Our laboratories mix assays in 96-well microplates, and the single-plate mixers they use hold up the work. We want a bench shaker that swirls four microplates at once in a level circle.

1. Volume: 3,000 units a year.
2. Plates: one to four 96-well plates to ANSI/SLAS 1 and 2 (127.76 x 85.48 mm, 14.35 mm high), up to 120 g each when filled.
3. Motion: the same circle at every plate, 2 to 3 mm across, at any set speed from 200 to 900 rpm.
4. Loading: by one gloved hand, without tools, with no more than 15 N in or out. Plates stay seated at top speed. The unit must not slide on a wet bench when a plate is pushed in.
5. Vibration: less than 10 N of sideways shaking force at top speed, empty or full, because balances stand on the same benches.
6. Space: no more than 330 mm wide, 460 mm deep and 155 mm high, to fit under our shelves.
7. Mass: no more than 13 kg, for one person to carry.
8. Supply: our 24 V DC adaptors, 2.5 A at most, with a 5.5 x 2.5 mm barrel plug, centre positive.
9. Controls: time and speed visible together; timed runs up to 72 hours.
10. Surroundings: rooms at 5 to 40 °C; wiping with 70% ethanol. A spilt plate, 30 ml, must not reach the drive or electronics.
11. Cost: works cost under EUR 320 a unit, with tooling spread over three years.

**Design reasoning**

## What the motion asks for

I choose a 2.5 mm circle, the middle of the permitted range, so each crank has a throw of 1.25 mm. I design for 1000 rpm to leave room above 900. The acceleration is then 0.00125 m x (105 rad/s)² = 13.7 m/s².

A 120 g plate pulls sideways with 0.12 x 13.7 = 1.6 N. Friction under it gives only about 0.3 x 1.2 N = 0.36 N, so a plain pocket with clearance would let it knock. The plates need a spring force.

The other load cases are a 15 N push on a plate, a spill from above, and one person lifting the unit.

## Choosing the layout

| Choice | Taken | Alternative | Why the alternative loses |
|---|---|---|---|
| Guiding the table | One driven crank, two followers, in a triangle | One driven, one follower | When both throws lie along the line of centres, the follower can turn either way |
| Motor | Beside the shafts, with a belt below | Under the drive shaft | The base's underside is 45 mm above the bench and the floor's top is at 20 mm; a 47 mm motor adds at least 22 mm, making 159 mm against 155 |
| Base | Cast iron, about 7 kg | The same shape in aluminium, 2.7 kg | The unit falls to about 7 kg. At a wet friction of 0.2 it holds 14 N, less than the 15 N push |
| Follower bearings | Floating in O-rings | All three tight | Errors of centres and throw can reach 0.15 mm, which tight bearings would force into the pins |

The iron base also serves the cost aim: one casting is both frame and ballast.

## Three cranks that do not fight

The shafts stand at the corners of a triangle 116 mm wide and 108 mm deep. Each runs in a 6001 bearing above and a 6900 below. A 608 bearing on each pin carries the table.

The load turns with the shafts, so the main bearings' outer rings are pressed into the base and their inner rings slide on. A wave washer takes up the end play.

Only the driven crank's bearing is tight in the link plate. The followers' 22 mm bearings sit in 22.4 mm bores, which gives 0.2 mm each way, inside hard O-rings squeezed by 20%. Heat uses little of this: 20 K x 12 x 10⁻⁶ x 123 mm = 0.03 mm between aluminium and iron.

A 60-tooth and a 20-tooth pulley give 3:1, so a stock brushless motor runs at 3000 rpm for 1000 at the table. Slots in the motor plate set the belt.

## Balancing a load that changes

I estimate the moving table at 1.12 kg. Four full plates add 0.48 kg, so I balance for 0.5 kg: 1,620 g x 1.25 mm = 2,025 g mm. The drive shaft's weight gives about 1,010 g mm and each follower's about 510. Half the balance lies ahead of the table's centre and half behind it, so an even load gives no yawing couple; two full plates on one side give 0.24 N m.

Empty, 0.5 kg x 13.7 = 6.9 N is left. The weights must turn below the table, about 28 mm under its centre of mass. A rocking couple of 22 N x 28 mm = 0.6 N m therefore stays. How far the unit sways under it on its rubber feet must still be worked out.

## Holding plates without a lid

Each corner of the tray is a nest with two fixed rims, 9 mm above the floor, and two spring leaves. The hand pushes the plate sideways into the leaves, then lowers it. The leaves bear on its top edge, pressing it down and against the rims.

The leaves are 30.4 mm wide. At 38 mm they would take 11.6 N to push back, and a plate that rubs on the rims up to 5 N more: 16.6 N, past the 15 N allowed. The clips' ears twist with the leaves, so their necks are 2.7 mm long from leaf to screw head, where 2.2 mm would go with the wider leaf. Leaf and ear then both press about a fifth less.

Six identical two-leaf clips serve all four nests. Four leaves stand idle, but one die makes every clip, which serves the cost aim.

## Keeping spills out of the cranks

The upper shell is closed under a steel deck plate. Around each crank it rises as a dam, 3 mm above the deck and into pockets under the link plate. An 18 mm eye in that plate leaves the tray as the roof; its clip screws and the spacer's joints still need seals. The table clears the deck by 2 mm and the dams by about 2 mm.

The inlet opening is split at the shells' seam and is widest there, so it draws in both moulds without a slide.

## Panel

Two four-digit displays sit side by side on a 19° slope. The time display has a colon and reads to 99:59. The controller's speed setting ends at 900 rpm, because a full plate could work loose at 1000. One clear pane closes the openings for both displays and the run lamp. An embossed film covers the five keys.

## Materials and processes at 3,000 a year

| Pieces | Material | Process | What it asks of the shape |
|---|---|---|---|
| Base | Cast iron | Sand casting, milling | Draft, fillets, raised pads, bearing bores all cut from above |
| Shells | ABS | Injection moulding | Even walls, draft, cored bosses |
| Link plate | Aluminium A380 | Die casting, milling | Thin ribbed plate, drafted pockets |
| Tray, spacer | Aluminium 5052-H32 | Laser cutting; tray bent | Open tray corners |
| Deck plate, inlet bracket | Steel DC01 | Laser cutting; bracket bent | Holes clear of the fold |
| Motor plate, weights | Steel S235 | Laser cutting; weights drilled and tapped | One thickness |
| Shafts | Steel C45 | Turning on two centres | Pin inside the seat's diameter |
| Clips | Spring steel 301, 0.2 mm | Stamping | Root radius of four thicknesses |
| Feet | NBR rubber | Moulding | Even walls |
| Overlay, window, label | PET, PC, PET | Embossing and routing; die cutting | Flat film, round corners |
| Boards | FR4 | Etching, placing, reflow | Supports near the keys |

Motor, belt, pulleys, bearings, circlips, wave washers, O-rings, switch, DC socket, displays, key switches and screws are bought.

## Building it from the base outward

1. Press the lower bearings into the base and clip them. Press in the shafts with their upper bearings, then add wave washers and circlips from below.
2. Fit weights, pulleys, motor and belt.
3. Fit drive board, inlet and switch in the lower shell; screw the shell and feet to the base.
4. Fit the panel in the upper shell, close the housing and screw on the deck plate.
5. Lower the link plate with its bearings onto the pins. A 4 mm pin through plate and weight locks each shaft while its crank screw is tightened.
6. Add spacer, tray and clips.

The lower shell comes off for a belt change with the table in place.

## Check against the brief

| Target | Verdict |
|---|---|
| 3,000 a year | Met: moulds and dies last for some 100,000 shots, against 9,000 units, and so 54,000 clips, in three years |
| Four standard plates, 120 g | Met: four nests; the plates take 171 x 256 mm between rims 229 x 269 mm apart; balanced for 500 g, against 480 g |
| Circle 2 to 3 mm | Met at the nominal 2.5 mm, at every plate; estimated 2.4 to 2.7 mm with all tolerances at their limits, to be tested |
| 200 to 900 rpm | Top: the motor's 4000 rpm / 3 = 1,333. Both ends to be tested under load |
| 15 N in and out | To be tested with one gloved hand, above all with plates that rub; estimated 11.6 x 0.8 = 9.3 N in and 9 N out with a full plate. One that rubs on the rims takes 3 to 5 N more, at most 9.3 + 5 = 14.3 N, which leaves little to spare: force goes with the cube of the clip's thickness, and 0.205 mm for 0.2 mm makes 15 N, so the strip needs a closer tolerance |
| Plates stay seated | To be tested; estimated 1.8 N at the weakest leaf. On a 2.7 mm circle a full plate pulls 0.12 kg x 0.00135 m x (94.2 rad/s)² = 1.4 N at 900 rpm, but 1.8 N at 1000, so the speed setting ends at 900 |
| No sliding on a wet bench | To be tested; 113 N x 0.2 = 23 N, against 15 N |
| Shaking under 10 N | To be tested; 6.9 N empty, under 1 N with four full plates; sway on the feet may add to both |
| 330 x 460 x 155 mm | Met: 293 x 415 x 137 mm |
| 13 kg | Met: 11.5 kg; the ABS floor's strength in lifting is to be worked out |
| 24 V, 2.5 A, barrel plug | Socket met: 5.5 x 2.5 mm, centre positive; current to be tested: the motor's 26 W / 24 V = 1.1 A, plus losses and starting, which the drive board must limit |
| Time and speed together, 72 h | Display met: side by side, time to 99:59; timing to be tested |
| 5 to 40 °C, ethanol | To be tested, above all ABS under stress |
| 30 ml spill | To be tested; the inlet recess is the weak spot and needs a gasket, and the tray its seals |
| EUR 320 | Not costed: parts, labour and tooling must be priced before release; served by the one-piece iron base, stock drive parts, single clip type and slide-free inlet |

I accept these trade-offs:

- A plate rides up the rims' folds and leans by about one degree.
- It cannot be dropped straight in.
- The keys need an estimated 4.6 N, which is firm.
- The table stops anywhere on its circle.

Among the points still open are these:

- With every tolerance at its limit, a crank pin may see an estimated 340 N; the bearings' life under it has to be calculated.
- The housing is not sealed against a spill until the inlet and tray are.

design.py (build123d, millimetres) builds the pieces and their assembly, and ends with product, the parts list, where each made piece names the folder of its shop programs. Its other words: bodies: what moves as one, the first standing still; joins: how the copies of a body hold; joints: a tree, each at 0 in the pose drawn; after: joints that move first; loose: taken away before the rest moves; loops: pins that close a linkage; couples: gears, screws, belts and cables; followers: pushed along until they touch; springs: their two ends; cables: drawn only; order: each copy with the way it comes from, and how far; show: about six seconds of the product at work; pushed: stays until it is moved on; in_place: wound, tied or threaded where it sits; limbs: a latch, tab or flap that bends as part of its piece; carries: the load of its use; yearly: how many are made in a year; spec: the ratings, loads, sizes and flows of such a product; turn: leaves its place by turning; tolerances: datums, sizes and fits that matter, by piece. Part 1 of 2:

FILE: design.py
"""Four-place microplate shaker: three eccentric shafts swing a clip tray round a 2.5 mm orbit. The rear is at -y."""
import math
from functools import cache

from build123d import *


UP, DOWN = (Align.CENTER, Align.CENTER, Align.MIN), (Align.CENTER, Align.CENTER, Align.MAX)


def sin(degrees):
    return math.sin(math.radians(degrees))


def cos(degrees):
    return math.cos(math.radians(degrees))


def both_sides(*points):
    return [(side * x, y) for x, y in points for side in (-1, 1)]


# Plans: rear corner x, y and bow; front corner x, y and bow; bow of the sides; corner radius
SEAM_PLAN = (147, -160, -14, 122, 226, 15, 3, 14)
FLOOR_PLAN = (130, -145, -13, 112, 215, 14, 2, 12)
DECK_PLAN = (131.5, -146, -13, 117, 142, 12, 2, 11)
DECK_PLATE_PLAN = (124, -136, -13, 110, 136, 11, 2, 6)
OVERLAY_PLAN = (104, -35, -11.5, 107, 21, -8, 0.5, 6)  # on the panel: lower edge first

# Shells
WALL = 3
FLOOR_Z, SEAM_Z, SHOULDER_Z, DECK_Z = 17, 54.5, 93, 101
SEAM = Plane((0, 0, SEAM_Z)).rotated((-2.3, 0, 0))  # falls toward the front
SKIRT_LEAN, DECK_DRAFT = 2.8, 6
CREST_Y, NOSE_R, TAIL_R = 10, 780, 2400  # the shoulder's highest place, and its radii to front and rear
CHIN_Y, CHIN_ANGLE = 220, 40  # facet under the nose
FACET, FACET_SLOPE = (136, 33, 80), (-0.065, -0.4)  # along each shoulder
LIP_IN, LIP_H, LIP_PLAY = 1.7, 2.5, 0.2  # tongue in the seam
TOWERS, TOWER_Z = both_sides((108, -76), (108, 125)), 82  # shell screws
INLET_X, INLET_Y, INLET_W, INLET_Z, INLET_H = 66, -152, 49, 55, 42
SWITCH_X, SWITCH_Z, SWITCH_CUT = -89, 50, (19.4, 13)  # cut-out of a 21 x 15 rocker switch
SWITCH_WALL, SWITCH_TABS = 2.4, (0, -7)  # its barbs take a panel of 2.5 at most
INLET_RIBS = [INLET_X + x for x in (-21, -7, 7, 21)]  # behind the window's sill
DECK_T, LEDGE_T, INSERT_D, INSERT_HOLE, DECK_CLEAR = 2, 2.5, 4, 7, 3.6
LEDGE_Z = DECK_Z - DECK_T
DAM_BORE, DAM_D, DAM_Z, DECK_HOLE = 39, 43, DECK_Z + 3, 44.5  # the shell is closed under the deck plate, and a dam round each crank keeps spills out
SPRUE, SPRUE_D, SPRUE_SPOT = (0, 0, LEDGE_Z), 4, 0.1  # spotted off under the deck plate
DECK_SCREW, TRAY_SCREW = (3, 8, 6.3), (4, 14, 8.4)  # DIN 965: thread, length, countersink
DECK_SCREWS = both_sides((116, -120), (112, 0), (105, 105))
FEET, FOOT_D, FOOT_SEAT = both_sides((100, -112), (84, 195)), 52, 9  # rubber of 70 Shore A
SLEEVE, FOOT_BORE = (6.4, 12, 10), 11.7  # the foot screws clamp through it, and squeeze the rubber from 8 to 7
FORK_X, FORK_YS, FORK_SLOT, FORK_H = -56, (-110, -30, 45, 112), 1.8, 7  # hold the power leads on the floor, clear of the belt

# Panel: x runs to the user's right, y up the slope, from between the displays
PANEL_TILT = 19
PANEL = Plane((0, 186.5, 79), x_dir=(-1, 0, 0), z_dir=(0, sin(PANEL_TILT), cos(PANEL_TILT)))
PANEL_RIM, BROW_W, BROW_Y, BROW_H = 2.5, 100, 13, 7.5
FILM_T, FILM_SEAT = 0.26, 0.35  # the seat leaves room for the adhesive; the film is the thinnest that can be embossed
DISPLAYS, DISPLAY, SIGHT = both_sides((32, 0)), (50.3, 19, 8), (50.5, 17)  # time, speed
DIGIT_PITCH, DIGIT_W, DIGIT_H, STROKE, DIGIT_LEAN = 12.7, 6.6, 12.8, 1.4, 8
WINDOW, WINDOW_T = (140, 23), 1  # one pane, glued under the overlay, seals the openings of both displays and of the lamp
KEYS, KEY_D, KEY_RISE = [(x, -29.5) for x in (-42, -22, 22, 42, 62)], 12, 0.3
LAMP, LAMP_D = (64.5, 1), 4
BUTTON_H, BUTTON_TRAVEL, BUTTON_PLAY = 9.5, 0.25, 0.1  # the adhesive adds as much play again
BOARD_SEAT = PANEL.location * Pos(0, 0, KEY_RISE - FILM_SEAT - BUTTON_PLAY - BUTTON_H)

# Boards
BOARD_T, BOARD_HOLE, BOSS_W, PILOT_D, PILOT_L = 1.6, 3.2, 5.8, 2.3, 7.2
PANEL_BOARD, PANEL_BOARD_Y = (160, 48), -13.5
PANEL_BOARD_HOLES = both_sides((75, 5.5), (75, -26)) + [(0, -28)]
PANEL_PLUG = (-38, -17.5)
DRIVE_BOARD, DRIVE_BOARD_AT = (110, 70), (0, 168, 29)
DRIVE_BOARD_HOLES = both_sides((50, -30), (50, 30))
POWER_PLUG, MOTOR_PLUG, HALL_PLUG, LINK_PLUG, BUZZER = (-36, -28), (-6, -28), (26, -28), (24, 28), (-4, 22)

# Inside the power switch, from its rim: a sprung plunger in the rocker's stem tips a contact blade on the middle terminal
ROCKER_Z, ROCKER_TILT, STEM_D, STEM_L, SWITCH_FLOOR = 1, 10, 4.4, 7.5, -11
BLADE_L, BLADE_W, BLADE_T, BLADE_Z, BLADE_TILT, CRADLE_W, CRADLE_H = 14.8, 4, 0.5, -9.5, 8, 5.9, 4
PLUNGER_D, PLUNGER_L, PLUNGER_TRAVEL, SPRING_D, SPRING_WIRE, SPRING_L = 2.5, 5.5, 0.5, 2.4, 0.35, 5
PLUNGER_REACH = ((ROCKER_Z - BLADE_Z) * cos(BLADE_TILT) - BLADE_T - PLUNGER_D / 2) / cos(ROCKER_TILT + BLADE_TILT) + PLUNGER_D / 2
ROCKER = Location((0, 0, ROCKER_Z), (0, -ROCKER_TILT, 0))
PLUNGER = ROCKER * Pos(0, 0, PLUNGER_L - PLUNGER_REACH)

# Inlet bracket
BRACKET_W, BRACKET_T, BRACKET_Z, BRACKET_H, BRACKET_FOOT = 56, 1.5, 30.5, 49, 20
BRACKET_TOP, CHEEKS = BRACKET_Z + BRACKET_H, [INLET_X + side * (INLET_W / 2 + 1.2) for side in (-1, 1)]
BRACKET_HOLES = both_sides((14, 13))
SOCKET_Z, SOCKET_HOLE, SOCKET_FLATS = 61, 12.2, 11.2  # for an M12 panel socket, barrel plug 5.5 x 2.5
SOCKET = Location((INLET_X, INLET_Y, SOCKET_Z), (90, 0, 0))
LABEL, LABEL_T, LABEL_Z = (29, 13.5), 0.2, 44.5
FLOOR_BOSSES = [(DRIVE_BOARD_AT[0] + x, DRIVE_BOARD_AT[1] + y, DRIVE_BOARD_AT[2]) for x, y in DRIVE_BOARD_HOLES] + [(INLET_X + x, INLET_Y + y, BRACKET_Z) for x, y in BRACKET_HOLES]

# Drive
THROW = 1.25
SHAFTS = [(0, 54), *both_sides((58, -54))]  # the driven one first
AXES = [(x, y - THROW) for x, y in SHAFTS]
BELT_CENTRES, BIG_TEETH, SMALL_TEETH, PULLEY_Z = 99.18, 60, 20, 39  # 280 mm belt of 2 mm pitch
MOTOR_AT = (0, AXES[0][1] - BELT_CENTRES)
MOTOR_W, MOTOR_L, MOTOR_PITCH, MOTOR_SPIGOT = 42, 47, 31, 22
MOTOR_PLATE, MOTOR_PLATE_T, MOTOR_SCREWS = (86, 46), 3, both_sides((35, 0))
PAD_Z, MOTOR_Z, BASE_Z, BASE_T, HUB_Z = FLOOR_Z + WALL, 42, 45, 15, 80
BASE_W, BASE_Y, RAIL_W, HUB_D, MOTOR_WINDOW = 194, (-96, 114), 26, 42, (52, 58)
FIXTURE_HOLES, FIXTURE_D = both_sides((60, -87), (32, 100)), 6.6
UPPER, LOWER, CRANK = (12, 28, 8, 17.1), (10, 22, 6, 13.8), (8, 22, 7, 12.5)  # bearings 6001, 6900 and 608: bore, outside, width, inner ring
BORE_CLIP, UPPER_CLIP, LOWER_CLIP, CLIP_PLAY = (23, 1, 2.5), (11.5, 1, 2.1), (9.6, 1, 1.8), 0.1  # DIN 472, and DIN 471 twice: groove, thickness, width
UPPER_Z, LOWER_Z, CRANK_Z, WAVE_H, WAVE_T = HUB_Z - UPPER[2], 48, 97, 1, 0.25  # the bearings' end play opens the wave washer's room to its working height
BORE_CLIP_Z, LOWER_CLIP_Z = LOWER_Z + LOWER[2], LOWER_Z - WAVE_H - LOWER_CLIP[1]
SHAFT_GROOVES = [(LOWER_CLIP[0], LOWER_CLIP_Z), (UPPER_CLIP[0], UPPER_Z - UPPER_CLIP[1] - CLIP_PLAY)]  # diameter, lower side
GROOVE_W, FLOAT_Z = LOWER_CLIP[1] + CLIP_PLAY, BORE_CLIP_Z + 0.5  # the upper bearing locates the shaft; the lower floats on it, under a shoulder
COLLAR_D, SEAT_D, STEP_D, TAIL_D, PLAY, LEAD_IN = 16, 14, 10.5, 8, 0.02, 0.3
PRESS, SLIDE = 0.015, 0.01  # the load turns with the shafts, so the outer rings are tight (N6) and the inner rings slide (g6)
BORES = [(UPPER[1] - PRESS, UPPER_Z), (24, BORE_CLIP_Z + 3), (LOWER[1] - PRESS, LOWER_Z), (19, MOTOR_Z)]  # down each hub: diameter, floor
BORE_MOUTHS = [(BORES[0][0], HUB_Z), (BORES[2][0], BORES[1][1])]  # each seat has a lead-in
CRANK_SEATS = [CRANK[1] - PRESS, *[CRANK[1] + 0.4] * 2]  # the followers' crank bearings float in hard O-rings, which take up errors of centres and throw
O_RING, O_GROOVE = (CRANK[1], 2), (25.2, 2.7)  # bore, cord; diameter, width: squeezed by 20%
WEIGHT_Z, WEIGHT_T, WEIGHT_HUB = 83, 8, 14
WEIGHT_R, FOLLOWER_WEIGHT_R = 30.5, 25.5  # a half and two quarters of the table with 500 g on it, so that they pull through its centre
LOCK_R, LOCK_D = 17, 4.1  # a 4 mm pin through link plate and weight holds a shaft while its crank screw is turned
STEP_Z, PIN_TOP, TAIL_Z = WEIGHT_Z + WEIGHT_T + 1, CRANK_Z + CRANK[2] - 0.3, 24
TAIL = (TAIL_D - PLAY, TAIL_Z, PULLEY_Z)  # diameter, from, to; the pulley stops at its shoulder
JOURNALS = [(LOWER[0] - SLIDE, PULLEY_Z, FLOAT_Z), (UPPER[0] - SLIDE, FLOAT_Z, HUB_Z), (COLLAR_D, HUB_Z, WEIGHT_Z), (SEAT_D - PLAY, WEIGHT_Z, STEP_Z)]
SEAT_FLAT, TAIL_FLAT, FLAT_L = (6.2, WEIGHT_Z + WEIGHT_T / 2), (3.5, PULLEY_Z - 3.5), 6  # for the set screws: off the axis, height
FOOT_THREAD, MOTOR_THREAD, PIN_THREAD, CABLE_THREAD = (6, 1, 16), (5, 0.8, 10.5), (5, 0.8, 11), (4, 0.7, 8)  # size, pitch, depth
CABLE_X, CABLE_YS, CABLE_ARM, CABLE_Z = 50, (10, 90), 11, BASE_Z + BASE_T + 4.2  # P-clips keep the motor's leads off the counterweights
CABLE_SCREWS = both_sides(*[(CABLE_X + CABLE_ARM, y) for y in CABLE_YS])

# Moving table
LINK, LINK_Z, LINK_T, LINK_HUB_D, LINK_HUB_Z, CRANK_EYE = (200, 166), 103, 6, 30, 94, 18
LINK_RIB, LINK_RIM, LINK_RIBS = 3, 4, (29, 27)  # two ribs each way pass between the dams
SPACER, SPACER_T, SPACER_WINDOW = (170, 162), 5, (140, 132)
TRAY, TRAY_T, TRAY_H, TRAY_NOTCH, RIM_R, FOLD_R = (235, 275), 3, 12, 11, 5, 3  # the fold's radius is the least that this sheet bears
TRAY_Z = LINK_Z + LINK_T + SPACER_T
NEST_Z = TRAY_Z + TRAY_T
TRAY_SCREWS = both_sides((80, -75), (80, 75))
# Two rims and two clips make each corner a sprung SBS nest for an ANSI/SLAS 1 plate, 127.76 x 85.48 x 14.35
CLIP_L, CLIP_H, CLIP_T, CLIP_PITCH, EAR_W, EAR_NECK, EAR_R = 47.4, 20, 0.2, 41.4, 6, 4.5, 2.2
LEAF_L, LEAF_ANGLE, CLIP_BASE, ROOT_R, HOOK_R, HOOK_ANGLE, HOOK_TIP = 30.4, 71, 9, 0.8, 3.3, 120, 0.6  # as new; use spreads the leaves
LEAF_RUN = (CLIP_H - (ROOT_R + CLIP_T) * (1 - cos(LEAF_ANGLE)) - (HOOK_R + CLIP_T) * (1 + cos(LEAF_ANGLE))) / sin(LEAF_ANGLE)
CLIPS = [Location((x, y, 0)) for x, y in both_sides((22, -66), (22, 66))] + [Location((x, y, 0), 90) for x, y in both_sides((69, 0))]
CLIP_SCREWS = [tuple((at * Pos(0, end * CLIP_PITCH / 2)).position)[:2] for at in CLIPS for end in (-1, 1)]
LEAF_ROOT = (CLIP_BASE / 2 + ROOT_R + CLIP_T / 2, 0, NEST_Z + ROOT_R)

# A 96-well plate to ANSI/SLAS 1 to 4 in one of the nests
PLATE, PLATE_H, PLATE_R, PLATE_WALL, FLANGE_W, FLANGE_H = (85.48, 127.76), 14.35, 3.2, 1, 2, 2.41
WELLS, WELL_PITCH, WELL_D, WELL_DEPTH = (8, 12), 9, 6.6, 10.9
SEAT_ANGLE = 30  # the leaves push its skirt up the folds of both rims, to this angle under their centres
PLATE_LEAN = [math.degrees(FOLD_R * (1 - sin(SEAT_ANGLE)) / side) for side in PLATE]
PLATE_CORNER = [tray / 2 - TRAY_T - FOLD_R * (1 - cos(SEAT_ANGLE)) - side for tray, side in zip(TRAY, PLATE)]
PLATE_SEAT = Location((*PLATE_CORNER, NEST_Z), (PLATE_LEAN[1], -PLATE_LEAN[0], 0)) * Pos(PLATE[0] / 2, PLATE[1] / 2)
PLATE_LIFT, PLATE_SWING, ELBOW = 12, 1.5, (-210, 210)  # held above the rims, it is pushed into both leaves, then lowered; the push is a short arc about the elbow


def disc(start, middle, end, inset):
    """The circle of a bowed edge, which runs anticlockwise round the outline; a hollow edge takes it away."""
    arc = Edge.make_three_point_arc(start, middle, end)
    hollow = arc.normal().Z < 0
    return Pos(arc.arc_center) * Rot(0, 0, 45) * Face(Wire.make_circle(arc.radius + (inset if hollow else -inset))), Mode.SUBTRACT if hollow else Mode.INTERSECT


def outline(plan, inset=0):
    """Four bowed edges with round corners."""
    x0, y0, bow0, x1, y1, bow1, bow, radius = plan
    x, y = (x0 + x1) / 2 + bow, (y0 + y1) / 2
    points = [(-x0, y0), (0, y0 + bow0), (x0, y0), (x, y), (x1, y1), (0, y1 + bow1), (-x1, y1), (-x, y), (-x0, y0)]
    with BuildSketch() as sketch:
        Rectangle(600, 600)
        for n in (2, 6, 0, 4):
            face, mode = disc(*points[n:n + 3], inset)
            add(face, mode=mode)
        fillet(sketch.vertices(), radius - inset)
    return sketch.face()


def edges_between(part, first, second):
    """Where the faces that pass the first test meet those that pass the second."""
    others = [edge for face in part.faces() if second(face) for edge in face.edges()]
    return [edge for face in part.faces() if first(face) for edge in face.edges() if edge in others]


def lies(face):
    return face.normal_at().Z > 0.8


def stands(face):
    return abs(face.normal_at().Z) < 0.55


def post(d, height, draft=1):
    """A drafted boss or core pin, d across at its free end on z = 0; its root lies at height."""
    ends = (d / 2, d / 2 + abs(height) * sin(draft))
    return Solid.make_cone(*ends, abs(height), Plane.XY if height > 0 else -Plane.XY)


def tapped(d, pitch, depth):
    """A blind thread from z = 0 upward, and the drilled hole beyond it."""
    return Solid.make_cylinder(d / 2, depth) + Solid.make_cylinder((d - pitch) / 2, depth + 3 * pitch)


def plinth_outline(inset):
    """The overlay's outline, with a brow toward the deck."""
    brow, _ = disc((BROW_W / 2, BROW_Y), (0, BROW_Y + BROW_H), (-BROW_W / 2, BROW_Y), inset)
    with BuildSketch() as sketch:
        add(brow)
        split(bisect_by=Plane.ZX.offset(BROW_Y / 2))
        add(outline(OVERLAY_PLAN, inset))
        fillet(sketch.vertices().filter_by(lambda v: abs(v.X) < BROW_W * 0.6 and v.Y > 0), 40 + inset)
    return sketch.face()


@cache
def upper_body(inset):
    """The upper shell as a solid; with an inset, the room inside it."""
    with BuildPart() as skirt:
        loft([SEAM * outline(SEAM_PLAN, inset), Pos(0, 0, SHOULDER_Z + 2) * outline(SEAM_PLAN, inset + SKIRT_LEAN)], ruled=True)
        with BuildSketch(Plane.YZ):
            with BuildLine():
                nose = JernArc((CREST_Y, SHOULDER_Z - inset), (1, 0), NOSE_R - inset, -18)
                tail = JernArc(nose @ 0, (-1, 0), TAIL_R - inset, 5)
                Polyline(nose @ 1, ((nose @ 1).X, 0), ((tail @ 1).X, 0), tail @ 1)
            make_face()
        extrude(amount=160, both=True, mode=Mode.INTERSECT)
        fillet(edges_between(skirt, lies, stands), 5 - inset)
        for side in (-1, 1):
            split(bisect_by=Plane((side * FACET[0], *FACET[1:]), z_dir=(-side, *FACET_SLOPE)).offset(inset))
    with BuildPart() as deck:
        levels = (SHOULDER_Z - 22, LEDGE_Z - LEDGE_T if inset else DECK_Z)
        loft([Pos(0, 0, z) * outline(DECK_PLAN, inset + (z - DECK_Z + 12) * sin(DECK_DRAFT)) for z in levels], ruled=True)
        fillet(deck.faces().sort_by(Axis.Z)[-1].edges(), 1 if inset else 3.5)
    with BuildPart() as plinth:
        face = PANEL.offset(-inset)
        loft([face * plinth_outline(inset - PANEL_RIM), Pos(0, 0, -13) * (face * plinth_outline(inset - PANEL_RIM - 1.5))], ruled=True)
        if not inset:
            fillet(plinth.faces().filter_by(PANEL).sort_by(Axis.Z)[-1].edges(), 1.5)
    with BuildPart() as body:
        add(skirt.part)
        for raised, blend in ((deck, 2.5), (plinth, 1.5)):
            add(raised.part)
            if not inset:
                fillet(body.edges(Select.NEW), blend)
    return body.part


@cache
def upper_form():
    """The outside of the upper shell, with the dams and the seats of deck plate, inserts, overlay and window."""
    with BuildPart() as form:
        add(upper_body(0))
        extrude(Pos(0, 0, LEDGE_Z) * outline(DECK_PLATE_PLAN, -0.3), 2 * DECK_T, mode=Mode.SUBTRACT)
        with Locations(*[(x, y, DAM_Z) for x, y in AXES]):
            add(post(DAM_D, LEDGE_Z - DAM_Z))
        with Locations(*[(x, y, LEDGE_Z) for x, y in DECK_SCREWS]):
            Hole(INSERT_D / 2, INSERT_HOLE)
        extrude(PANEL.offset(-FILM_SEAT) * outline(OVERLAY_PLAN, -0.3), 2, dir=(0, 0, 1), mode=Mode.SUBTRACT)
        with BuildSketch(PANEL.offset(-FILM_SEAT - WINDOW_T)):
            RectangleRounded(WINDOW[0] + 0.8, WINDOW[1] + 1.2, 2)
        extrude(amount=2, dir=(0, 0, 1), mode=Mode.SUBTRACT)
    return form.part


def inlet_window():
    # widest at the seam, for draft in both shells
    with BuildPart() as window:
        with BuildSketch(Plane.XZ.offset(-INLET_Y - 2)) as sketch:
            x, low, high = INLET_W / 2, INLET_Z - INLET_H / 2, INLET_Z + INLET_H / 2
            Polygon((-x, low), (x, low), (x + 0.4, SOCKET_Z), (x, high), (-x, high), (-x - 0.4, SOCKET_Z), align=None)
            fillet(sketch.vertices().filter_by(lambda v: v.Y != SOCKET_Z), 3)
        extrude(amount=27)
    return Pos(INLET_X, 0) * window.part


def inlet_ribs(xs, tip, root):
    """Upright walls from the shell back to the bracket."""
    with BuildPart() as ribs:
        with BuildSketch(Plane.XY.offset(tip)):
            with Locations(*[(x, INLET_Y - 1) for x in xs]):
                Rectangle(1.5, 22, align=(Align.CENTER, Align.MAX))
        extrude(amount=root - tip, taper=-0.8)
    return ribs.part


def board_boss():
    """Square to the panel on one side and upright on the other, so that it draws."""
    high = BUTTON_H - WALL + 1
    lean = high * sin(PANEL_TILT) / cos(PANEL_TILT)
    with BuildPart() as boss:
        with BuildSketch():
            RectangleRounded(BOSS_W, BOSS_W, 2.5)
        with BuildSketch(Plane.XY.offset(high)):
            with Locations((0, lean / 2)):
                RectangleRounded(BOSS_W + 0.3, BOSS_W + lean + 0.3, 2.5)
        loft()
    return boss.part


@cache
def upper_moulding():
    with BuildPart() as ribs:
        with BuildSketch(Plane.XY.offset(BRACKET_TOP - 6)):  # forks over the bracket take the push on the plug
            with Locations(*[(x, INLET_Y + 5) for x in CHEEKS]):
                Rectangle(1.2, 24)
        extrude(amount=LEDGE_Z - BRACKET_TOP + 5, taper=-0.6)
        with BuildSketch(Plane.XY.offset(BRACKET_TOP + 1.5)):
            with Locations((INLET_X, INLET_Y + BRACKET_T / 2)):
                Rectangle(BRACKET_W, BRACKET_T + 1.6)
        extrude(amount=-8, taper=-2, mode=Mode.SUBTRACT)
        add(inlet_ribs(CHEEKS, SOCKET_Z + 0.5, SHOULDER_Z))
        with Locations(*[(x, y, TOWER_Z) for x, y in TOWERS]):
            add(post(8, LEDGE_Z - 1 - TOWER_Z))
        with Locations(*[(x, y, LEDGE_Z) for x, y in DECK_SCREWS]):
            add(Pos(0, 0, -INSERT_HOLE - 2) * post(7.6, INSERT_HOLE + 1))
            Hole(INSERT_D / 2, INSERT_HOLE)
        with Locations(Pos(SPRUE) * Pos(0, 0, -LEDGE_T - 0.6)):
            add(post(SPRUE_D + 2, 1.5))
        with Locations(*[BOARD_SEAT * Pos(x, y) for x, y in PANEL_BOARD_HOLES]):
            add(board_boss())
        add(upper_body(WALL / 2), mode=Mode.INTERSECT)
    with BuildPart() as shell:
        add(upper_form())
        add(upper_body(WALL), mode=Mode.SUBTRACT)
        add(ribs.part)
        extrude(SEAM * (outline(SEAM_PLAN, LIP_IN - LIP_PLAY) - outline(SEAM_PLAN, WALL + 1)), LIP_H + 0.3, dir=(0, 0, 1), mode=Mode.SUBTRACT)
        with Locations(*[(x, y, DAM_Z) for x, y in AXES]):
            add(post(DAM_BORE, LEDGE_Z - LEDGE_T - 0.1 - DAM_Z), mode=Mode.SUBTRACT)
        with Locations(*[(x, y, TOWER_Z + 14.5) for x, y in TOWERS]):
            add(post(3, -14.5, 0.5), mode=Mode.SUBTRACT)
        with BuildSketch(PANEL.offset(-WALL / 2)):
            with Locations(*DISPLAYS):
                RectangleRounded(DISPLAY[0] + 1.5, DISPLAY[1] + 2, 1)
            with Locations(*KEYS):
                Circle(KEY_D / 2 + 3)  # room for the film to flex
            with Locations(LAMP):
                Circle(LAMP_D / 2 + 0.8)
        extrude(amount=WALL, dir=(0, 0, 1), both=True, mode=Mode.SUBTRACT)
        add(inlet_window(), mode=Mode.SUBTRACT)
    return shell.part


def drilled(d, depth):
    """A blind hole from z = 0 upward, with the drill's point."""
    return Solid.make_cylinder(d / 2, depth) + Pos(0, 0, depth) * Solid.make_cone(d / 2, 0, 0.3 * d)


def make_upper_shell():
    with BuildPart() as shell:
        add(upper_moulding())
        with Locations(*[BOARD_SEAT * Pos(x, y) for x, y in PANEL_BOARD_HOLES]):
            add(drilled(PILOT_D, PILOT_L), mode=Mode.SUBTRACT)
        with Locations(Location(SPRUE, (180, 0, 0))):
            add(drilled(SPRUE_D, SPRUE_SPOT), mode=Mode.SUBTRACT)
    return shell.part


@cache
def lower_body(inset):
    """The lower shell as a solid; with an inset, the room inside it."""
    with BuildPart() as body:
        loft([Pos(0, 0, FLOOR_Z + inset) * outline(FLOOR_PLAN, inset * 0.7), SEAM * outline(SEAM_PLAN, inset * 1.08)], ruled=True)
        fillet(body.faces().sort_by(Axis.Z)[0].edges(), 5 - inset)
        split(bisect_by=Plane((0, CHIN_Y, FLOOR_Z)).rotated((CHIN_ANGLE, 0, 0)).offset(inset))
    return body.part


def rear_wall(body, x, z):
    """The plane that touches a shell's rear wall; its x runs up the wall."""
    point, normal = min(body.find_intersection_points(Axis((x, -200, z), (0, 1, 0))), key=lambda hit: hit[0].Y)
    return Plane(point, x_dir=Vector(0, 0, 1) - normal * normal.Z, z_dir=normal)


@cache
def switch_seat():
    return rear_wall(lower_body(0), SWITCH_X, SWITCH_Z).location


def wells():
    """Of the shell screws."""
    return [Pos(x, y, TOWER_Z - WALL) * post(8.5, FLOOR_Z - TOWER_Z) for x, y in TOWERS]


@cache
def make_lower_shell():
    with BuildPart() as ribs:
        add(inlet_ribs(CHEEKS, SOCKET_Z - 0.8, FLOOR_Z))
        add(inlet_ribs(INLET_RIBS, INLET_Z - INLET_H / 2 - 0.1, FLOOR_Z))
        with BuildSketch(Plane.XY.offset(PAD_Z + FORK_H)):
            with Locations(*[(FORK_X, y) for y in FORK_YS]):
                with GridLocations(FORK_SLOT + 4, 0, 2, 1):
                    Rectangle(4, 1.4)
        extrude(amount=-FORK_H - 1, taper=-0.8)
        with BuildSketch(Plane.XY.offset(SEAM_Z - 8)):
            with Locations(*[(x + math.copysign(20, x), y) for x, y in TOWERS]):
                Rectangle(40, 1.2)
        extrude(amount=FLOOR_Z + 8 - SEAM_Z, taper=-0.7)
        add(lower_body(WALL / 2), mode=Mode.INTERSECT)
    with BuildPart() as shell:
        add(lower_body(0))
        add(lower_body(WALL), mode=Mode.SUBTRACT)
        extrude(SEAM * (outline(SEAM_PLAN, LIP_IN) - outline(SEAM_PLAN, WALL)), LIP_H, dir=(0, 0, 1))
        add(ribs.part)
        with Locations(*[(x, y, TOWER_Z) for x, y in TOWERS]):
            add(post(13, PAD_Z - 1 - TOWER_Z))
            Hole(2.2, WALL)
        add(wells(), mode=Mode.SUBTRACT)
        for x, y, z in FLOOR_BOSSES:
            with Locations((x, y, z)):
                add(post(6, PAD_Z - 1 - z))
            with Locations((x, y, PAD_Z - 0.5)):
                add(post(PILOT_D - 0.1, z - PAD_Z + 0.5, 0.5), mode=Mode.SUBTRACT)
        with Locations(*[(x, y, PAD_Z) for x, y in FEET]):
            Hole(SLEEVE[1] / 2 + 0.75, WALL)
        with Locations(Pos(*DRIVE_BOARD_AT[:2], PAD_Z) * Pos(*BUZZER)):  # sound holes
            with HexLocations(2.5, 3, 3):
                Hole(1.5, WALL)
        add(inlet_window(), mode=Mode.SUBTRACT)
        with Locations(switch_seat()):
            Box(*SWITCH_CUT, 2 * WALL + 0.4, mode=Mode.SUBTRACT)
        extrude(switch_seat() * Pos(-1.5, 0, -SWITCH_WALL) * Face.make_rect(24, 8), 5, dir=(0, 0, 1), mode=Mode.SUBTRACT)
    return shell.part


def make_deck_plate():
    with BuildPart() as plate:
        extrude(outline(DECK_PLATE_PLAN), DECK_T)
        with Locations(*[(x, y, DECK_T) for x, y in AXES]):
            Hole(DECK_HOLE / 2)
        with Locations(*[(x, y, DECK_T) for x, y in DECK_SCREWS]):
            CounterSinkHole(DECK_CLEAR / 2, DECK_SCREW[2] / 2, counter_sink_angle=90)
    return plate.part


def key_bumps():
    """The embossed keys."""
    return [Pos(x, y) * Solid.make_cone(KEY_D / 2 + KEY_RISE, KEY_D / 2, KEY_RISE) for x, y in KEYS]


def make_overlay():
    with BuildPart() as overlay:
        extrude(outline(OVERLAY_PLAN), FILM_T)
        with Locations((0, 0, FILM_T)):
            add(key_bumps())
        add(key_bumps(), mode=Mode.SUBTRACT)
        with BuildSketch():
            with Locations(*DISPLAYS):
                RectangleRounded(*SIGHT, 1)
            with Locations(LAMP):
                Circle(LAMP_D / 2)
        extrude(amount=FILM_T, mode=Mode.SUBTRACT)
    return overlay.part


def make_window():
    with BuildPart() as window:
        with BuildSketch():
            RectangleRounded(*WINDOW, 2)
        extrude(amount=WINDOW_T)
    return window.part


def make_label():
    with BuildPart() as label:
        with BuildSketch():
            RectangleRounded(*LABEL, 2)
        extrude(amount=LABEL_T)
    return label.part


def make_inlet_bracket():
    with BuildPart() as bracket:
        with BuildSketch(Plane.YZ) as section:
            Polygon((0, 0), (BRACKET_FOOT, 0), (BRACKET_FOOT, BRACKET_T), (BRACKET_T, BRACKET_T), (BRACKET_T, BRACKET_H), (0, BRACKET_H), align=None)
            fillet(section.vertices().sort_by_distance((0, 0, 0))[1], BRACKET_T)
            fillet(section.vertices().sort_by_distance((0, 0, 0))[0], 2 * BRACKET_T)
        extrude(amount=BRACKET_W / 2, both=True)
        with Locations(*[(x, y, BRACKET_T) for x, y in BRACKET_HOLES]):
            Hole(1.8)
        with BuildSketch(Plane.XZ):
            with Locations((0, SOCKET_Z - BRACKET_Z)):
                Circle(SOCKET_HOLE / 2)
                Rectangle(SOCKET_HOLE, SOCKET_FLATS, mode=Mode.INTERSECT)
        extrude(amount=-BRACKET_T, mode=Mode.SUBTRACT)
    return bracket.part


def make_foot():
    r = FOOT_D / 2
    with BuildPart() as foot:
        with BuildSketch(Plane.XZ) as section:
            with BuildLine():
                dome = ThreePointArc((r, 0), (r - 0.8, 8), (r - 4, FLOOR_Z - 2))
                Polyline(dome @ 1, (17, FLOOR_Z - 2), (16, FLOOR_Z), (FOOT_BORE / 2, FLOOR_Z), (FOOT_BORE / 2, FOOT_SEAT), (10, FOOT_SEAT), (10.5, 0), dome @ 0)
            make_face()
            fillet(section.vertices().sort_by_distance(dome @ 1)[0], 2.5)
            with Locations((r - 7.5, 0)):  # it stands on two rings, stiff enough to keep the unit's sway well above top speed
                SlotOverall(2 * FOOT_SEAT, 3, 90, mode=Mode.SUBTRACT)
        revolve()
    return foot.part


def make_board(size, holes):
    with BuildPart() as board:
        with BuildSketch():
            RectangleRounded(*size, 2)
            with Locations(*holes):
                Circle(BOARD_HOLE / 2, mode=Mode.SUBTRACT)
        extrude(amount=BOARD_T)
    return board.part


def make_panel_board():
    return make_board(PANEL_BOARD, [(x, y - PANEL_BOARD_Y) for x, y in PANEL_BOARD_HOLES])


def make_drive_board():
    return make_board(DRIVE_BOARD, DRIVE_BOARD_HOLES)


def base_casting(stock=0):
    """A plate on two rails, parted at its underside; stock is left on pads and hubs."""
    with BuildPart() as casting:
        with BuildSketch(Plane.XY.offset(BASE_Z)):
            with Locations(*[(x, (FEET[0][1] + y) / 2) for x, y in FEET[2:]]):
                SlotCenterToCenter(FEET[2][1] - FEET[0][1], RAIL_W, 90)
            with Locations(*[((FEET[0][0] + FEET[2][0]) / 2 * side, FEET[0][1]) for side in (-1, 1)]):
                SlotCenterToCenter(FEET[1][0] - FEET[3][0], RAIL_W)
        extrude(amount=PAD_Z + 2 - BASE_Z, taper=2)
        with BuildSketch(Plane.XY.offset(BASE_Z)):
            with Locations((0, sum(BASE_Y) / 2)):
                RectangleRounded(BASE_W, BASE_Y[1] - BASE_Y[0], 12)
        extrude(amount=BASE_T, taper=2)
        with BuildSketch(Plane.XZ.offset(-sum(BASE_Y) / 2)):  # coves between rails and plate
            with Locations((FEET[3][0] - RAIL_W / 2 - 2.7, BASE_Z - 2.9)):
                Rectangle(4, 4, align=(Align.MIN, Align.MIN))
                Circle(3, mode=Mode.SUBTRACT)
            mirror(about=Plane.YZ)
        extrude(amount=(BASE_Y[1] - BASE_Y[0]) / 2 - 1, both=True)
        with Locations(*[(x, y, HUB_Z) for x, y in AXES]):
            add(post(HUB_D, BASE_Z + BASE_T - HUB_Z, 2))
        fillet(casting.edges().filter_by(GeomType.CIRCLE).filter_by(lambda e: e.radius > HUB_D / 2 and abs(e.center().Z - BASE_Z - BASE_T) < 0.1), 3)
        if stock:
            with Locations(*[(x, y, HUB_Z + stock) for x, y in AXES]):
                add(post(HUB_D - 0.2, -stock, 2))
        with Locations(*[(x, y, PAD_Z - stock) for x, y in FEET]):
            add(post(20 - stock / 5, 3 + stock, 6))
        with BuildSketch(Plane.XY.offset(BASE_Z)):
            with Locations(*[(x, y + MOTOR_AT[1]) for x, y in MOTOR_SCREWS]):
                SlotCenterToCenter(32, 12.6, 90)
        extrude(amount=MOTOR_Z - stock - BASE_Z, taper=5)
        fillet(casting.edges().filter_by(lambda e: abs(e.center().Z - BASE_Z) < 0.01 and abs(abs(e.center().X) - MOTOR_SCREWS[1][0]) < 7), 2.2)
        with BuildSketch(Plane.XY.offset(BASE_Z)):
            with Locations(MOTOR_AT):
                RectangleRounded(*MOTOR_WINDOW, 6)
        extrude(amount=BASE_T + 3, taper=-2, mode=Mode.SUBTRACT)
    return casting.part


def make_base():
    with BuildPart() as base:
        add(base_casting())
        with Locations(*[(x, y, HUB_Z) for x, y in AXES]):
            for d, floor in BORES:
                Cylinder(d / 2, HUB_Z - floor, align=DOWN, mode=Mode.SUBTRACT)
            for d, mouth in BORE_MOUTHS:
                with Locations((0, 0, mouth - HUB_Z)):
                    Cone(d / 2, d / 2 + 0.5, 0.5, align=DOWN, mode=Mode.SUBTRACT)
            with Locations((0, 0, BORE_CLIP_Z - HUB_Z)):
                Cylinder(BORE_CLIP[0] / 2, GROOVE_W, align=UP, mode=Mode.SUBTRACT)
        with Locations(*[(x, y, PAD_Z) for x, y in FEET]):
            add(tapped(*FOOT_THREAD), mode=Mode.SUBTRACT)
        with Locations(*[(x, y + MOTOR_AT[1], MOTOR_Z) for x, y in MOTOR_SCREWS]):
            add(tapped(*MOTOR_THREAD), mode=Mode.SUBTRACT)
        with Locations(*[Location((x, y, BASE_Z + BASE_T), (180, 0, 0)) for x, y in CABLE_SCREWS]):
            add(tapped(*CABLE_THREAD), mode=Mode.SUBTRACT)
        with Locations(*[(x, y, BASE_Z + BASE_T) for x, y in FIXTURE_HOLES]):
            Hole(FIXTURE_D / 2, BASE_T)
    return base.part


def make_follower_shaft(tail=False):
    """Journals for two bearings, and the crank pin toward +y; z as in the product."""
    steps = [TAIL] * tail + JOURNALS
    with BuildPart() as shaft:
        for d, low, high in steps:
            with Locations((0, 0, low)):
                Cylinder(d / 2, high - low, align=UP)
        ends = [(d, low) for d, low, high in steps[:-2]] + [(SEAT_D - PLAY, STEP_Z), (CRANK[0] - PLAY, PIN_TOP)]
        with Locations((0, THROW, PIN_TOP)):
            Cylinder((CRANK[0] - PLAY) / 2, PIN_TOP - CRANK_Z, align=DOWN)
            with Locations((0, 0, CRANK_Z - PIN_TOP)):
                Cylinder(STEP_D / 2, CRANK_Z - STEP_Z, align=DOWN)
            add(tapped(*PIN_THREAD), rotation=(180, 0, 0), mode=Mode.SUBTRACT)
        chamfer([e for e in shaft.edges().filter_by(GeomType.CIRCLE) for d, z in ends if abs(2 * e.radius - d) + abs(e.center().Z - z) < 0.01], LEAD_IN)
        for d, z in SHAFT_GROOVES:
            with BuildSketch(Plane.XY.offset(z)):
                Circle(COLLAR_D / 2)
                Circle(d / 2, mode=Mode.SUBTRACT)
            extrude(amount=GROOVE_W, mode=Mode.SUBTRACT)
        with Locations(*[(0, y, z) for y, z in [SEAT_FLAT] + [TAIL_FLAT] * tail]):
            Box(SEAT_D, 2, FLAT_L, align=(Align.CENTER, Align.MIN, Align.CENTER), mode=Mode.SUBTRACT)
    return shaft.part


def make_drive_shaft():
    return make_follower_shaft(tail=True)


def make_counterweight(radius=WEIGHT_R):
    with BuildPart() as weight:
        with BuildSketch() as sector:
            Circle(radius)
            split(bisect_by=Plane.XZ)
            Rectangle(2 * WEIGHT_HUB, WEIGHT_HUB, align=(Align.CENTER, Align.MIN))
            fillet(sector.vertices(), 4)
            Circle(SEAT_D / 2, mode=Mode.SUBTRACT)
            with Locations((0, -LOCK_R)):
                Circle(LOCK_D / 2, mode=Mode.SUBTRACT)
        extrude(amount=WEIGHT_T)
        with Locations(Location((0, 0, WEIGHT_T / 2), (-90, 0, 0))):
            Cylinder(2, WEIGHT_HUB, align=UP, mode=Mode.SUBTRACT)
    return weight.part


def make_follower_weight():
    return make_counterweight(FOLLOWER_WEIGHT_R)


def make_motor_plate():
    with BuildPart() as plate:
        with BuildSketch():
            RectangleRounded(*MOTOR_PLATE, 4)
            Circle(MOTOR_SPIGOT / 2 + 0.25, mode=Mode.SUBTRACT)
            with GridLocations(MOTOR_PITCH, MOTOR_PITCH, 2, 2):
                Circle(1.7, mode=Mode.SUBTRACT)
            with Locations(*MOTOR_SCREWS):
                SlotCenterToCenter(6, 5.5, 90, mode=Mode.SUBTRACT)  # sets the belt
        extrude(amount=MOTOR_PLATE_T)
    return plate.part


def link_form():
    with BuildPart() as form:
        with BuildSketch():
            RectangleRounded(*LINK, 3)
        extrude(amount=LINK_T, taper=2)
        chamfer(form.faces().sort_by(Axis.Z)[-1].edges(), 1.5)
    return form.part


def link_casting():
    """A ribbed plate with three hubs, parted at its underside."""
    with BuildPart() as casting:
        add(link_form())
        with BuildSketch() as cells:
            Rectangle(LINK[0] - 2 * LINK_RIM, LINK[1] - 2 * LINK_RIM)
            with GridLocations(2 * LINK_RIBS[0], 0, 2, 1):
                Rectangle(LINK_RIB, LINK[1], mode=Mode.SUBTRACT)
            with GridLocations(0, 2 * LINK_RIBS[1], 1, 2):
                Rectangle(LINK[0], LINK_RIB, mode=Mode.SUBTRACT)
            with Locations(*[(x, y + math.copysign(4.5, y)) for x, y in TRAY_SCREWS]):
                Rectangle(9, 18, mode=Mode.SUBTRACT)
            fillet(cells.vertices(), 2)
        extrude(amount=LINK_T / 2, mode=Mode.SUBTRACT)
        draft(casting.faces().filter_by(lambda f: stands(f) and f.center().Z < LINK_T / 3), Plane.XY, -5)
        fillet(casting.edges().filter_by(lambda e: abs(e.center().Z - LINK_T / 2) < 0.01), 1)
        with Locations(*[(x, y, LINK_HUB_Z - LINK_Z) for x, y in SHAFTS]):
            add(post(LINK_HUB_D, LINK_Z - LINK_HUB_Z + LINK_T - 1, 2))
        fillet(casting.edges().filter_by(GeomType.CIRCLE).filter_by(lambda e: e.radius > LINK_HUB_D / 2 + 0.1), 0.6)
        with Locations(*[(x, y, LINK_T) for x, y in SHAFTS]):
            add(post(CRANK_EYE, -LINK_T, 3), mode=Mode.SUBTRACT)
        with Locations(*[(x, y, CRANK_Z + CRANK[2] - LINK_Z - 0.5) for x, y in SHAFTS]):
            add(post(CRANK[1] - 1.6, -10, 2), mode=Mode.SUBTRACT)
    return casting.part


def make_link_plate():
    with BuildPart() as plate:
        add(link_casting())
        for (x, y), seat in zip(SHAFTS, CRANK_SEATS):
            with Locations((x, y, LINK_HUB_Z - LINK_Z)):
                Cylinder(seat / 2, CRANK_Z + CRANK[2] - LINK_HUB_Z, align=UP, mode=Mode.SUBTRACT)
                Cone(CRANK[1] / 2 + 0.5, CRANK[1] / 2 - 0.5, 1, align=UP, mode=Mode.SUBTRACT)
            with Locations((x, y, CRANK_Z - LINK_Z)):
                Cylinder(BORE_CLIP[0] / 2, GROOVE_W, align=DOWN, mode=Mode.SUBTRACT)
        with Locations(*[(x, y, CRANK_Z + CRANK[2] / 2 - LINK_Z) for x, y in SHAFTS[1:]]):
            Cylinder(O_GROOVE[0] / 2, O_GROOVE[1], mode=Mode.SUBTRACT)
        with Locations(*[(x, y - LOCK_R, LINK_T) for x, y in AXES]):
            Hole(LOCK_D / 2)
        with Locations(*[(x, y, LINK_T) for x, y in TRAY_SCREWS]):
            Hole(2)
    return plate.part


def make_spacer():
    with BuildPart() as spacer:
        with BuildSketch() as frame:
            Rectangle(*SPACER)
            chamfer(frame.vertices(), 2)
            RectangleRounded(*SPACER_WINDOW, 12, mode=Mode.SUBTRACT)
            with Locations(*TRAY_SCREWS):
                Circle(2.4, mode=Mode.SUBTRACT)
        extrude(amount=SPACER_T)
    return spacer.part


def make_tray():
    bend = FOLD_R + TRAY_T
    with BuildPart() as room:
        with Locations((0, 0, TRAY_T)):
            Box(TRAY[0] - 2 * TRAY_T, TRAY[1] - 2 * TRAY_T, TRAY_H, align=UP)
        fillet(room.edges().group_by(Axis.Z)[0], FOLD_R)
    with BuildPart() as tray:
        with BuildSketch():
            RectangleRounded(TRAY[0] - 2 * bend, TRAY[1] - 2 * bend, TRAY_NOTCH - bend)
        extrude(amount=TRAY_T)
        for turn, (across, along) in zip((0, 90, 180, 270), (TRAY, TRAY[::-1]) * 2):
            with BuildPart(Plane.XY, mode=Mode.PRIVATE) as rim:
                with Locations((across / 2 - bend, 0, 0)):
                    Box(bend, along - 2 * TRAY_NOTCH, TRAY_H, align=(Align.MIN, Align.CENTER, Align.MIN))
                fillet(rim.edges().filter_by(Axis.X).group_by(Axis.Z)[-1], RIM_R)
                fillet(rim.edges().filter_by(Axis.Y).group_by(Axis.Z)[0].sort_by(Axis.X)[-1], bend - 0.01)
            add(rim.part.rotate(Axis.Z, turn))
        add(room.part, mode=Mode.SUBTRACT)
        with Locations(*[(x, y, TRAY_T) for x, y in CLIP_SCREWS]):
            Hole(1.5)
        with Locations(*[(x, y, TRAY_T) for x, y in TRAY_SCREWS]):
            CounterSinkHole(2.25, TRAY_SCREW[2] / 2, counter_sink_angle=90)
    return tray.part

def make_clip():
    with BuildPart() as clip:
        with BuildSketch(Plane.XZ):
            with BuildLine():
                root = JernArc((CLIP_BASE / 2, 0), (1, 0), ROOT_R + CLIP_T, LEAF_ANGLE)
                leaf = PolarLine(root @ 1, LEAF_RUN, LEAF_ANGLE)
                hook = JernArc(leaf @ 1, leaf % 1, HOOK_R + CLIP_T, HOOK_ANGLE)
                PolarLine(hook @ 1, HOOK_TIP, LEAF_ANGLE + HOOK_ANGLE)
                offset(amount=CLIP_T, side=Side.LEFT)
            make_face()
            mirror(about=Plane.YZ)
        extrude(amount=LEAF_L / 2, both=True)
        with BuildSketch() as base:
            Rectangle(CLIP_BASE, LEAF_L)
            Rectangle(EAR_NECK, CLIP_PITCH)  # the ears twist as part of the spring, on a waist with a wide root
            with GridLocations(0, CLIP_PITCH, 1, 2):
                RectangleRounded(EAR_W, CLIP_L - CLIP_PITCH, 2.5)
                Circle(1.7, mode=Mode.SUBTRACT)
            for y, radius in ((LEAF_L / 2 + 1, EAR_R), (CLIP_PITCH / 2, 1)):
                fillet(base.vertices().filter_by(lambda v: y - 2.5 < abs(v.Y) < y and abs(abs(v.X) - EAR_NECK / 2) < 0.01), radius)
        extrude(amount=CLIP_T)
    return clip.part


# Bought parts, to their data sheets' sizes; solder legs, balls and the circlips' lugs are left out


def make_screw(d, length, head, high, cross=True):
    """Pan or button head above z = 0; with high = 0, a head that fills a countersink of that size below it."""
    with BuildPart() as screw:
        Cylinder(d / 2, length, align=DOWN)
        if high:
            Cylinder(head / 2, high, align=UP)
            fillet(screw.edges().sort_by(Axis.Z)[-1], high / 2)
        else:
            Cone(d / 2, head / 2, (head - d) / 2, align=DOWN)
            Cylinder(0.89 * head / 2, length, align=DOWN, mode=Mode.INTERSECT)
        with BuildSketch(Plane.XY.offset(high)):
            if cross:
                Rectangle(d, d / 4)
                Rectangle(d / 4, d)
            else:
                RegularPolygon(0.3 * d, 6, major_radius=False)
        extrude(amount=-d / 2.5, mode=Mode.SUBTRACT)
    return screw.part


def make_ring(bore, outside, width, align=UP):
    with BuildPart() as ring:
        Cylinder(outside / 2, width, align=align)
        Hole(bore / 2)
    return ring.part


def make_bearing(bore, outside, width, inner):
    return make_ring(bore, inner, width), make_ring(inner + 0.1, outside, width)


def make_circlip(bore, outside, thickness):
    with BuildPart() as clip:
        add(make_ring(bore, outside, thickness))
        with Locations((0, -outside / 2)):
            Box(outside / 5, outside, 3 * thickness, mode=Mode.SUBTRACT)
    return clip.part


def make_wave_washer():
    turns, rise = range(0, 360, 10), (WAVE_H - WAVE_T) / 2
    rims = [Edge.make_spline([(r * cos(a), r * sin(a), rise + rise * cos(3 * a)) for a in turns], periodic=True) for r in (5.1, 6.75)]
    with BuildPart() as washer:
        extrude(Face.make_surface_from_curves(*rims), WAVE_T, dir=(0, 0, 1))
    return washer.part


def make_o_ring(bore, cord):
    with BuildPart() as ring:
        Torus((bore + cord) / 2, cord / 2)
    return ring.part


def make_cable_clip():
    """Its screw at the origin, the cable toward -x."""
    with BuildPart() as clip:
        with BuildSketch(Plane.XZ):
            with Locations((-CABLE_ARM, 4.2)):
                Circle(4.2)
                with Locations((0, -4.2)):
                    Rectangle(CABLE_ARM + 5, 2.4, align=(Align.MIN, Align.MIN))
                Circle(3, mode=Mode.SUBTRACT)
        extrude(amount=5, both=True)
        Hole(2.2)
    return clip.part


def make_set_screw(d, length):
    """Its socket end on z = 0."""
    with BuildPart() as screw:
        Cylinder(d / 2, length, align=DOWN)
        with BuildSketch():
            RegularPolygon(d / 4, 6, major_radius=False)
        extrude(amount=-length / 3, mode=Mode.SUBTRACT)
    return screw.part


def pulley_r(teeth):
    return teeth / math.pi - 0.25


def make_pulley(teeth, bore, hub, screw):
    """The hub's end on z = 0, the teeth below it, the set screws toward +x and +y."""
    with BuildPart() as pulley:
        with BuildSketch(Plane.XY.offset(-8)):
            Circle(pulley_r(teeth))
            with PolarLocations(pulley_r(teeth) - 0.15, teeth):
                Circle(0.6, mode=Mode.SUBTRACT)
        extrude(amount=-7)
        with Locations((0, 0, -7), (0, 0, -15)):
            Cylinder(pulley_r(teeth) + 2, 1, align=DOWN)
        Cylinder(hub / 2, 7, align=DOWN)
        Hole(bore / 2)
        with Locations(Location((0, 0, -3.5), (-90, 0, 0)), Location((0, 0, -3.5), (0, 90, 0))):
            Cylinder(screw / 2, hub, align=UP, mode=Mode.SUBTRACT)
    return pulley.part


def set_screws(flat, d):
    """The places of a pulley's screws: one on the shaft's flat, one on its round."""
    return Location((0, flat + 5, TAIL_FLAT[1]), (-90, 0, 0)), Location((d / 2 + 5, 0, TAIL_FLAT[1]), (0, 90, 0))


def make_belt():
    # its back, from the large pulley at the origin toward -y; the teeth are left out
    big, small = pulley_r(BIG_TEETH), pulley_r(SMALL_TEETH)
    lean = math.degrees(math.asin((big - small) / BELT_CENTRES))
    with BuildPart() as belt:
        for grow, mode in ((0.7, Mode.ADD), (0, Mode.SUBTRACT)):
            with BuildSketch():
                with BuildLine():
                    arcs = [CenterArc((0, 0), big + grow, -lean, 180 + 2 * lean), CenterArc((0, -BELT_CENTRES), small + grow, 180 + lean, 180 - 2 * lean)]
                    Line(arcs[0] @ 1, arcs[1] @ 0)
                    Line(arcs[1] @ 1, arcs[0] @ 0)
                make_face()
            extrude(amount=3, both=True, mode=mode)
    return belt.part


def make_motor():
    """Its face on z = 0, the shaft below."""
    with BuildPart() as motor:
        Box(MOTOR_W, MOTOR_W, MOTOR_L, align=UP)
        chamfer(motor.edges().filter_by(Axis.Z), 4)
        Cylinder(MOTOR_SPIGOT / 2, 2, align=DOWN)
        Cylinder(2.55, 40, mode=Mode.SUBTRACT)
        with GridLocations(MOTOR_PITCH, MOTOR_PITCH, 2, 2):
            Cylinder(1.5, 6, align=UP, mode=Mode.SUBTRACT)
    with BuildPart() as shaft:
        Cylinder(2.5, 39)
        with Locations((0, 3, -12)):
            Box(5, 2, 16, mode=Mode.SUBTRACT)
    return motor.part, shaft.part


def make_switch():
    """Rim on z = 0, drawn off; I lies toward +x."""
    long, wide = SWITCH_CUT[0] - 0.3, SWITCH_CUT[1] - 0.3
    with BuildPart() as housing:
        Box(21, 15, 2, align=UP)
        chamfer(housing.faces().sort_by(Axis.Z)[-1].edges(), 0.5)
        Box(long, wide, 12.5, align=DOWN)
        with BuildSketch(Plane.XZ):
            Polygon((long / 2, -SWITCH_WALL - 0.1), (long / 2 + 0.6, -SWITCH_WALL - 0.1), (long / 2, -9), align=None)  # barbs
            mirror(about=Plane.YZ)
        extrude(amount=3, both=True)
        Box(17, 11.3, -2 * SWITCH_FLOOR, mode=Mode.SUBTRACT)
        with BuildSketch(Plane.XZ):  # the blade's pivot, the fixed contact and the rest; the pivot's fork is left out
            contact_z = BLADE_Z + (CRADLE_H + SWITCH_TABS[1] * sin(BLADE_TILT)) / cos(BLADE_TILT)
            for x, z in ((SWITCH_TABS[0], BLADE_Z), (SWITCH_TABS[1], contact_z), (-SWITCH_TABS[1], contact_z)):
                Polygon((x - 1, SWITCH_FLOOR), (x + 1, SWITCH_FLOOR), (x + 1, z - 0.5), (x, z), (x - 1, z - 0.5), align=None)
        extrude(amount=BLADE_W / 2, both=True)
        with Locations(Location((0, 0, ROCKER_Z), (90, 0, 0))):
            Cylinder(0.65, 12.2, mode=Mode.SUBTRACT)
        with Locations(*[(x, 0, -12.5) for x in SWITCH_TABS]):
            Box(0.8, 4.8, 7.5, align=DOWN)
    with BuildPart() as rocker:
        with BuildSketch(Plane.XZ):
            Circle(8.3)
            Polygon((0, 1.3), (8.3, 2.8), (8.3, -2), (-8.3, -2), (-8.3, 2.8), align=None, mode=Mode.INTERSECT)
        extrude(amount=5.5, both=True)
        Cylinder(0.6, 12.1, rotation=(90, 0, 0))
        Cylinder(STEM_D / 2, STEM_L, align=DOWN)
        with Locations((0, 0, SPRING_L + PLUNGER_L - PLUNGER_REACH)):
            Cylinder(PLUNGER_D / 2 + 0.05, PLUNGER_REACH, align=DOWN, mode=Mode.SUBTRACT)
    return housing.part, ROCKER * rocker.part


def make_rocker_plunger():
    """Its spring bears on z = 0."""
    with BuildPart() as plunger:
        Cylinder(PLUNGER_D / 2, PLUNGER_L - PLUNGER_D / 2, align=DOWN)
        with Locations((0, 0, PLUNGER_D / 2 - PLUNGER_L)):
            Sphere(PLUNGER_D / 2)
    return plunger.part


def make_contact_blade():
    """A cradle with two wings, its pivot at the origin; the stem meets its flanks, and so forces a stuck contact open."""
    with BuildPart() as blade:
        with BuildSketch(Plane.XZ):
            with BuildLine():
                flank = CRADLE_W / 2 + BLADE_T
                FilletPolyline((0, 0), (flank, 0), (flank, CRADLE_H), (BLADE_L / 2, CRADLE_H), radius=[BLADE_T + 0.2, 0.2])
                offset(amount=BLADE_T, side=Side.LEFT)
            make_face()
            mirror(about=Plane.YZ)
        extrude(amount=BLADE_W / 2, both=True)
    return blade.part


def make_socket():
    """Flange on z = 0: body, centre pin with tags, and nut."""
    with BuildPart() as body:
        Cylinder(6, 14, align=DOWN)
        Box(12, 11, 28, mode=Mode.INTERSECT)
        Cylinder(6.9, 2, align=UP)
        chamfer(body.edges().group_by(Axis.Z)[-1], 0.5)
        Cylinder(3.15, 16, mode=Mode.SUBTRACT)
    with BuildPart() as contacts:
        with Locations((0, 0, -8)):
            Cylinder(1.22, 9, align=UP)
        with Locations(*[(0, y, -14) for y in (-4, 0, 4)]):
            Box(2.2, 0.4, 4.5, align=DOWN)
    with BuildPart() as nut:
        with BuildSketch(Plane.XY.offset(-BRACKET_T)):
            RegularPolygon(7, 6, major_radius=False)
            Circle(6, mode=Mode.SUBTRACT)
        extrude(amount=-4.3)
    return body.part, contacts.part, nut.part


def make_key_switch():
    with BuildPart() as body:
        Box(6, 6, 3.5, align=UP)
        with Locations((0, 0, 2.7 - BUTTON_TRAVEL)):
            Cylinder(1.8, 2, align=UP, mode=Mode.SUBTRACT)
    with BuildPart() as button:
        with Locations((0, 0, BUTTON_H)):
            Cylinder(1.75, BUTTON_H - 2.7, align=DOWN)
    return body.part, button.part


def segment(x, y, length, upright):
    """One bar of a leaning digit, with pointed ends."""
    a, b = length / 2 - 0.15, STROKE / 2
    corners = [(-a, 0), (b - a, -b), (a - b, -b), (a, 0), (a - b, b), (b - a, b)]
    corners = [(x - v, y + u) if upright else (x + u, y + v) for u, v in corners]
    return [(u + v * sin(DIGIT_LEAN), v) for u, v in corners]


def make_display(turns=(0, 0, 0, 0)):
    """A clock's last two digits are turned over, so that two points make its colon."""
    with BuildSketch() as digit:
        for y in (-DIGIT_H / 2, 0, DIGIT_H / 2):
            Polygon(segment(0, y, DIGIT_W, False), align=None)
        for x, y in both_sides((DIGIT_W / 2, -DIGIT_H / 4), (DIGIT_W / 2, DIGIT_H / 4)):
            Polygon(segment(x, y, DIGIT_H / 2, True), align=None)
        with Locations((DIGIT_W / 2 + STROKE, -DIGIT_H / 2)):
            Circle(STROKE / 2)
    with BuildPart() as digits:
        with BuildSketch(Plane.XY.offset(DISPLAY[2])):
            with Locations(*[Location(((n - 1.5) * DIGIT_PITCH, 0, 0), turn) for n, turn in enumerate(turns)]):
                add(digit.sketch)
        extrude(amount=-0.5)
    with BuildPart() as body:
        Box(*DISPLAY, align=UP)
        add(digits.part, mode=Mode.SUBTRACT)
    return body.part, digits.part


def make_lamp():
    """A 3 mm lamp on its spacer."""
    with BuildPart() as lamp:
        Cylinder(2, 2.7, align=UP)
        Cylinder(1.5, DISPLAY[2], align=UP)
        fillet(lamp.edges().sort_by(Axis.Z)[-1], 1.4)
    return lamp.part
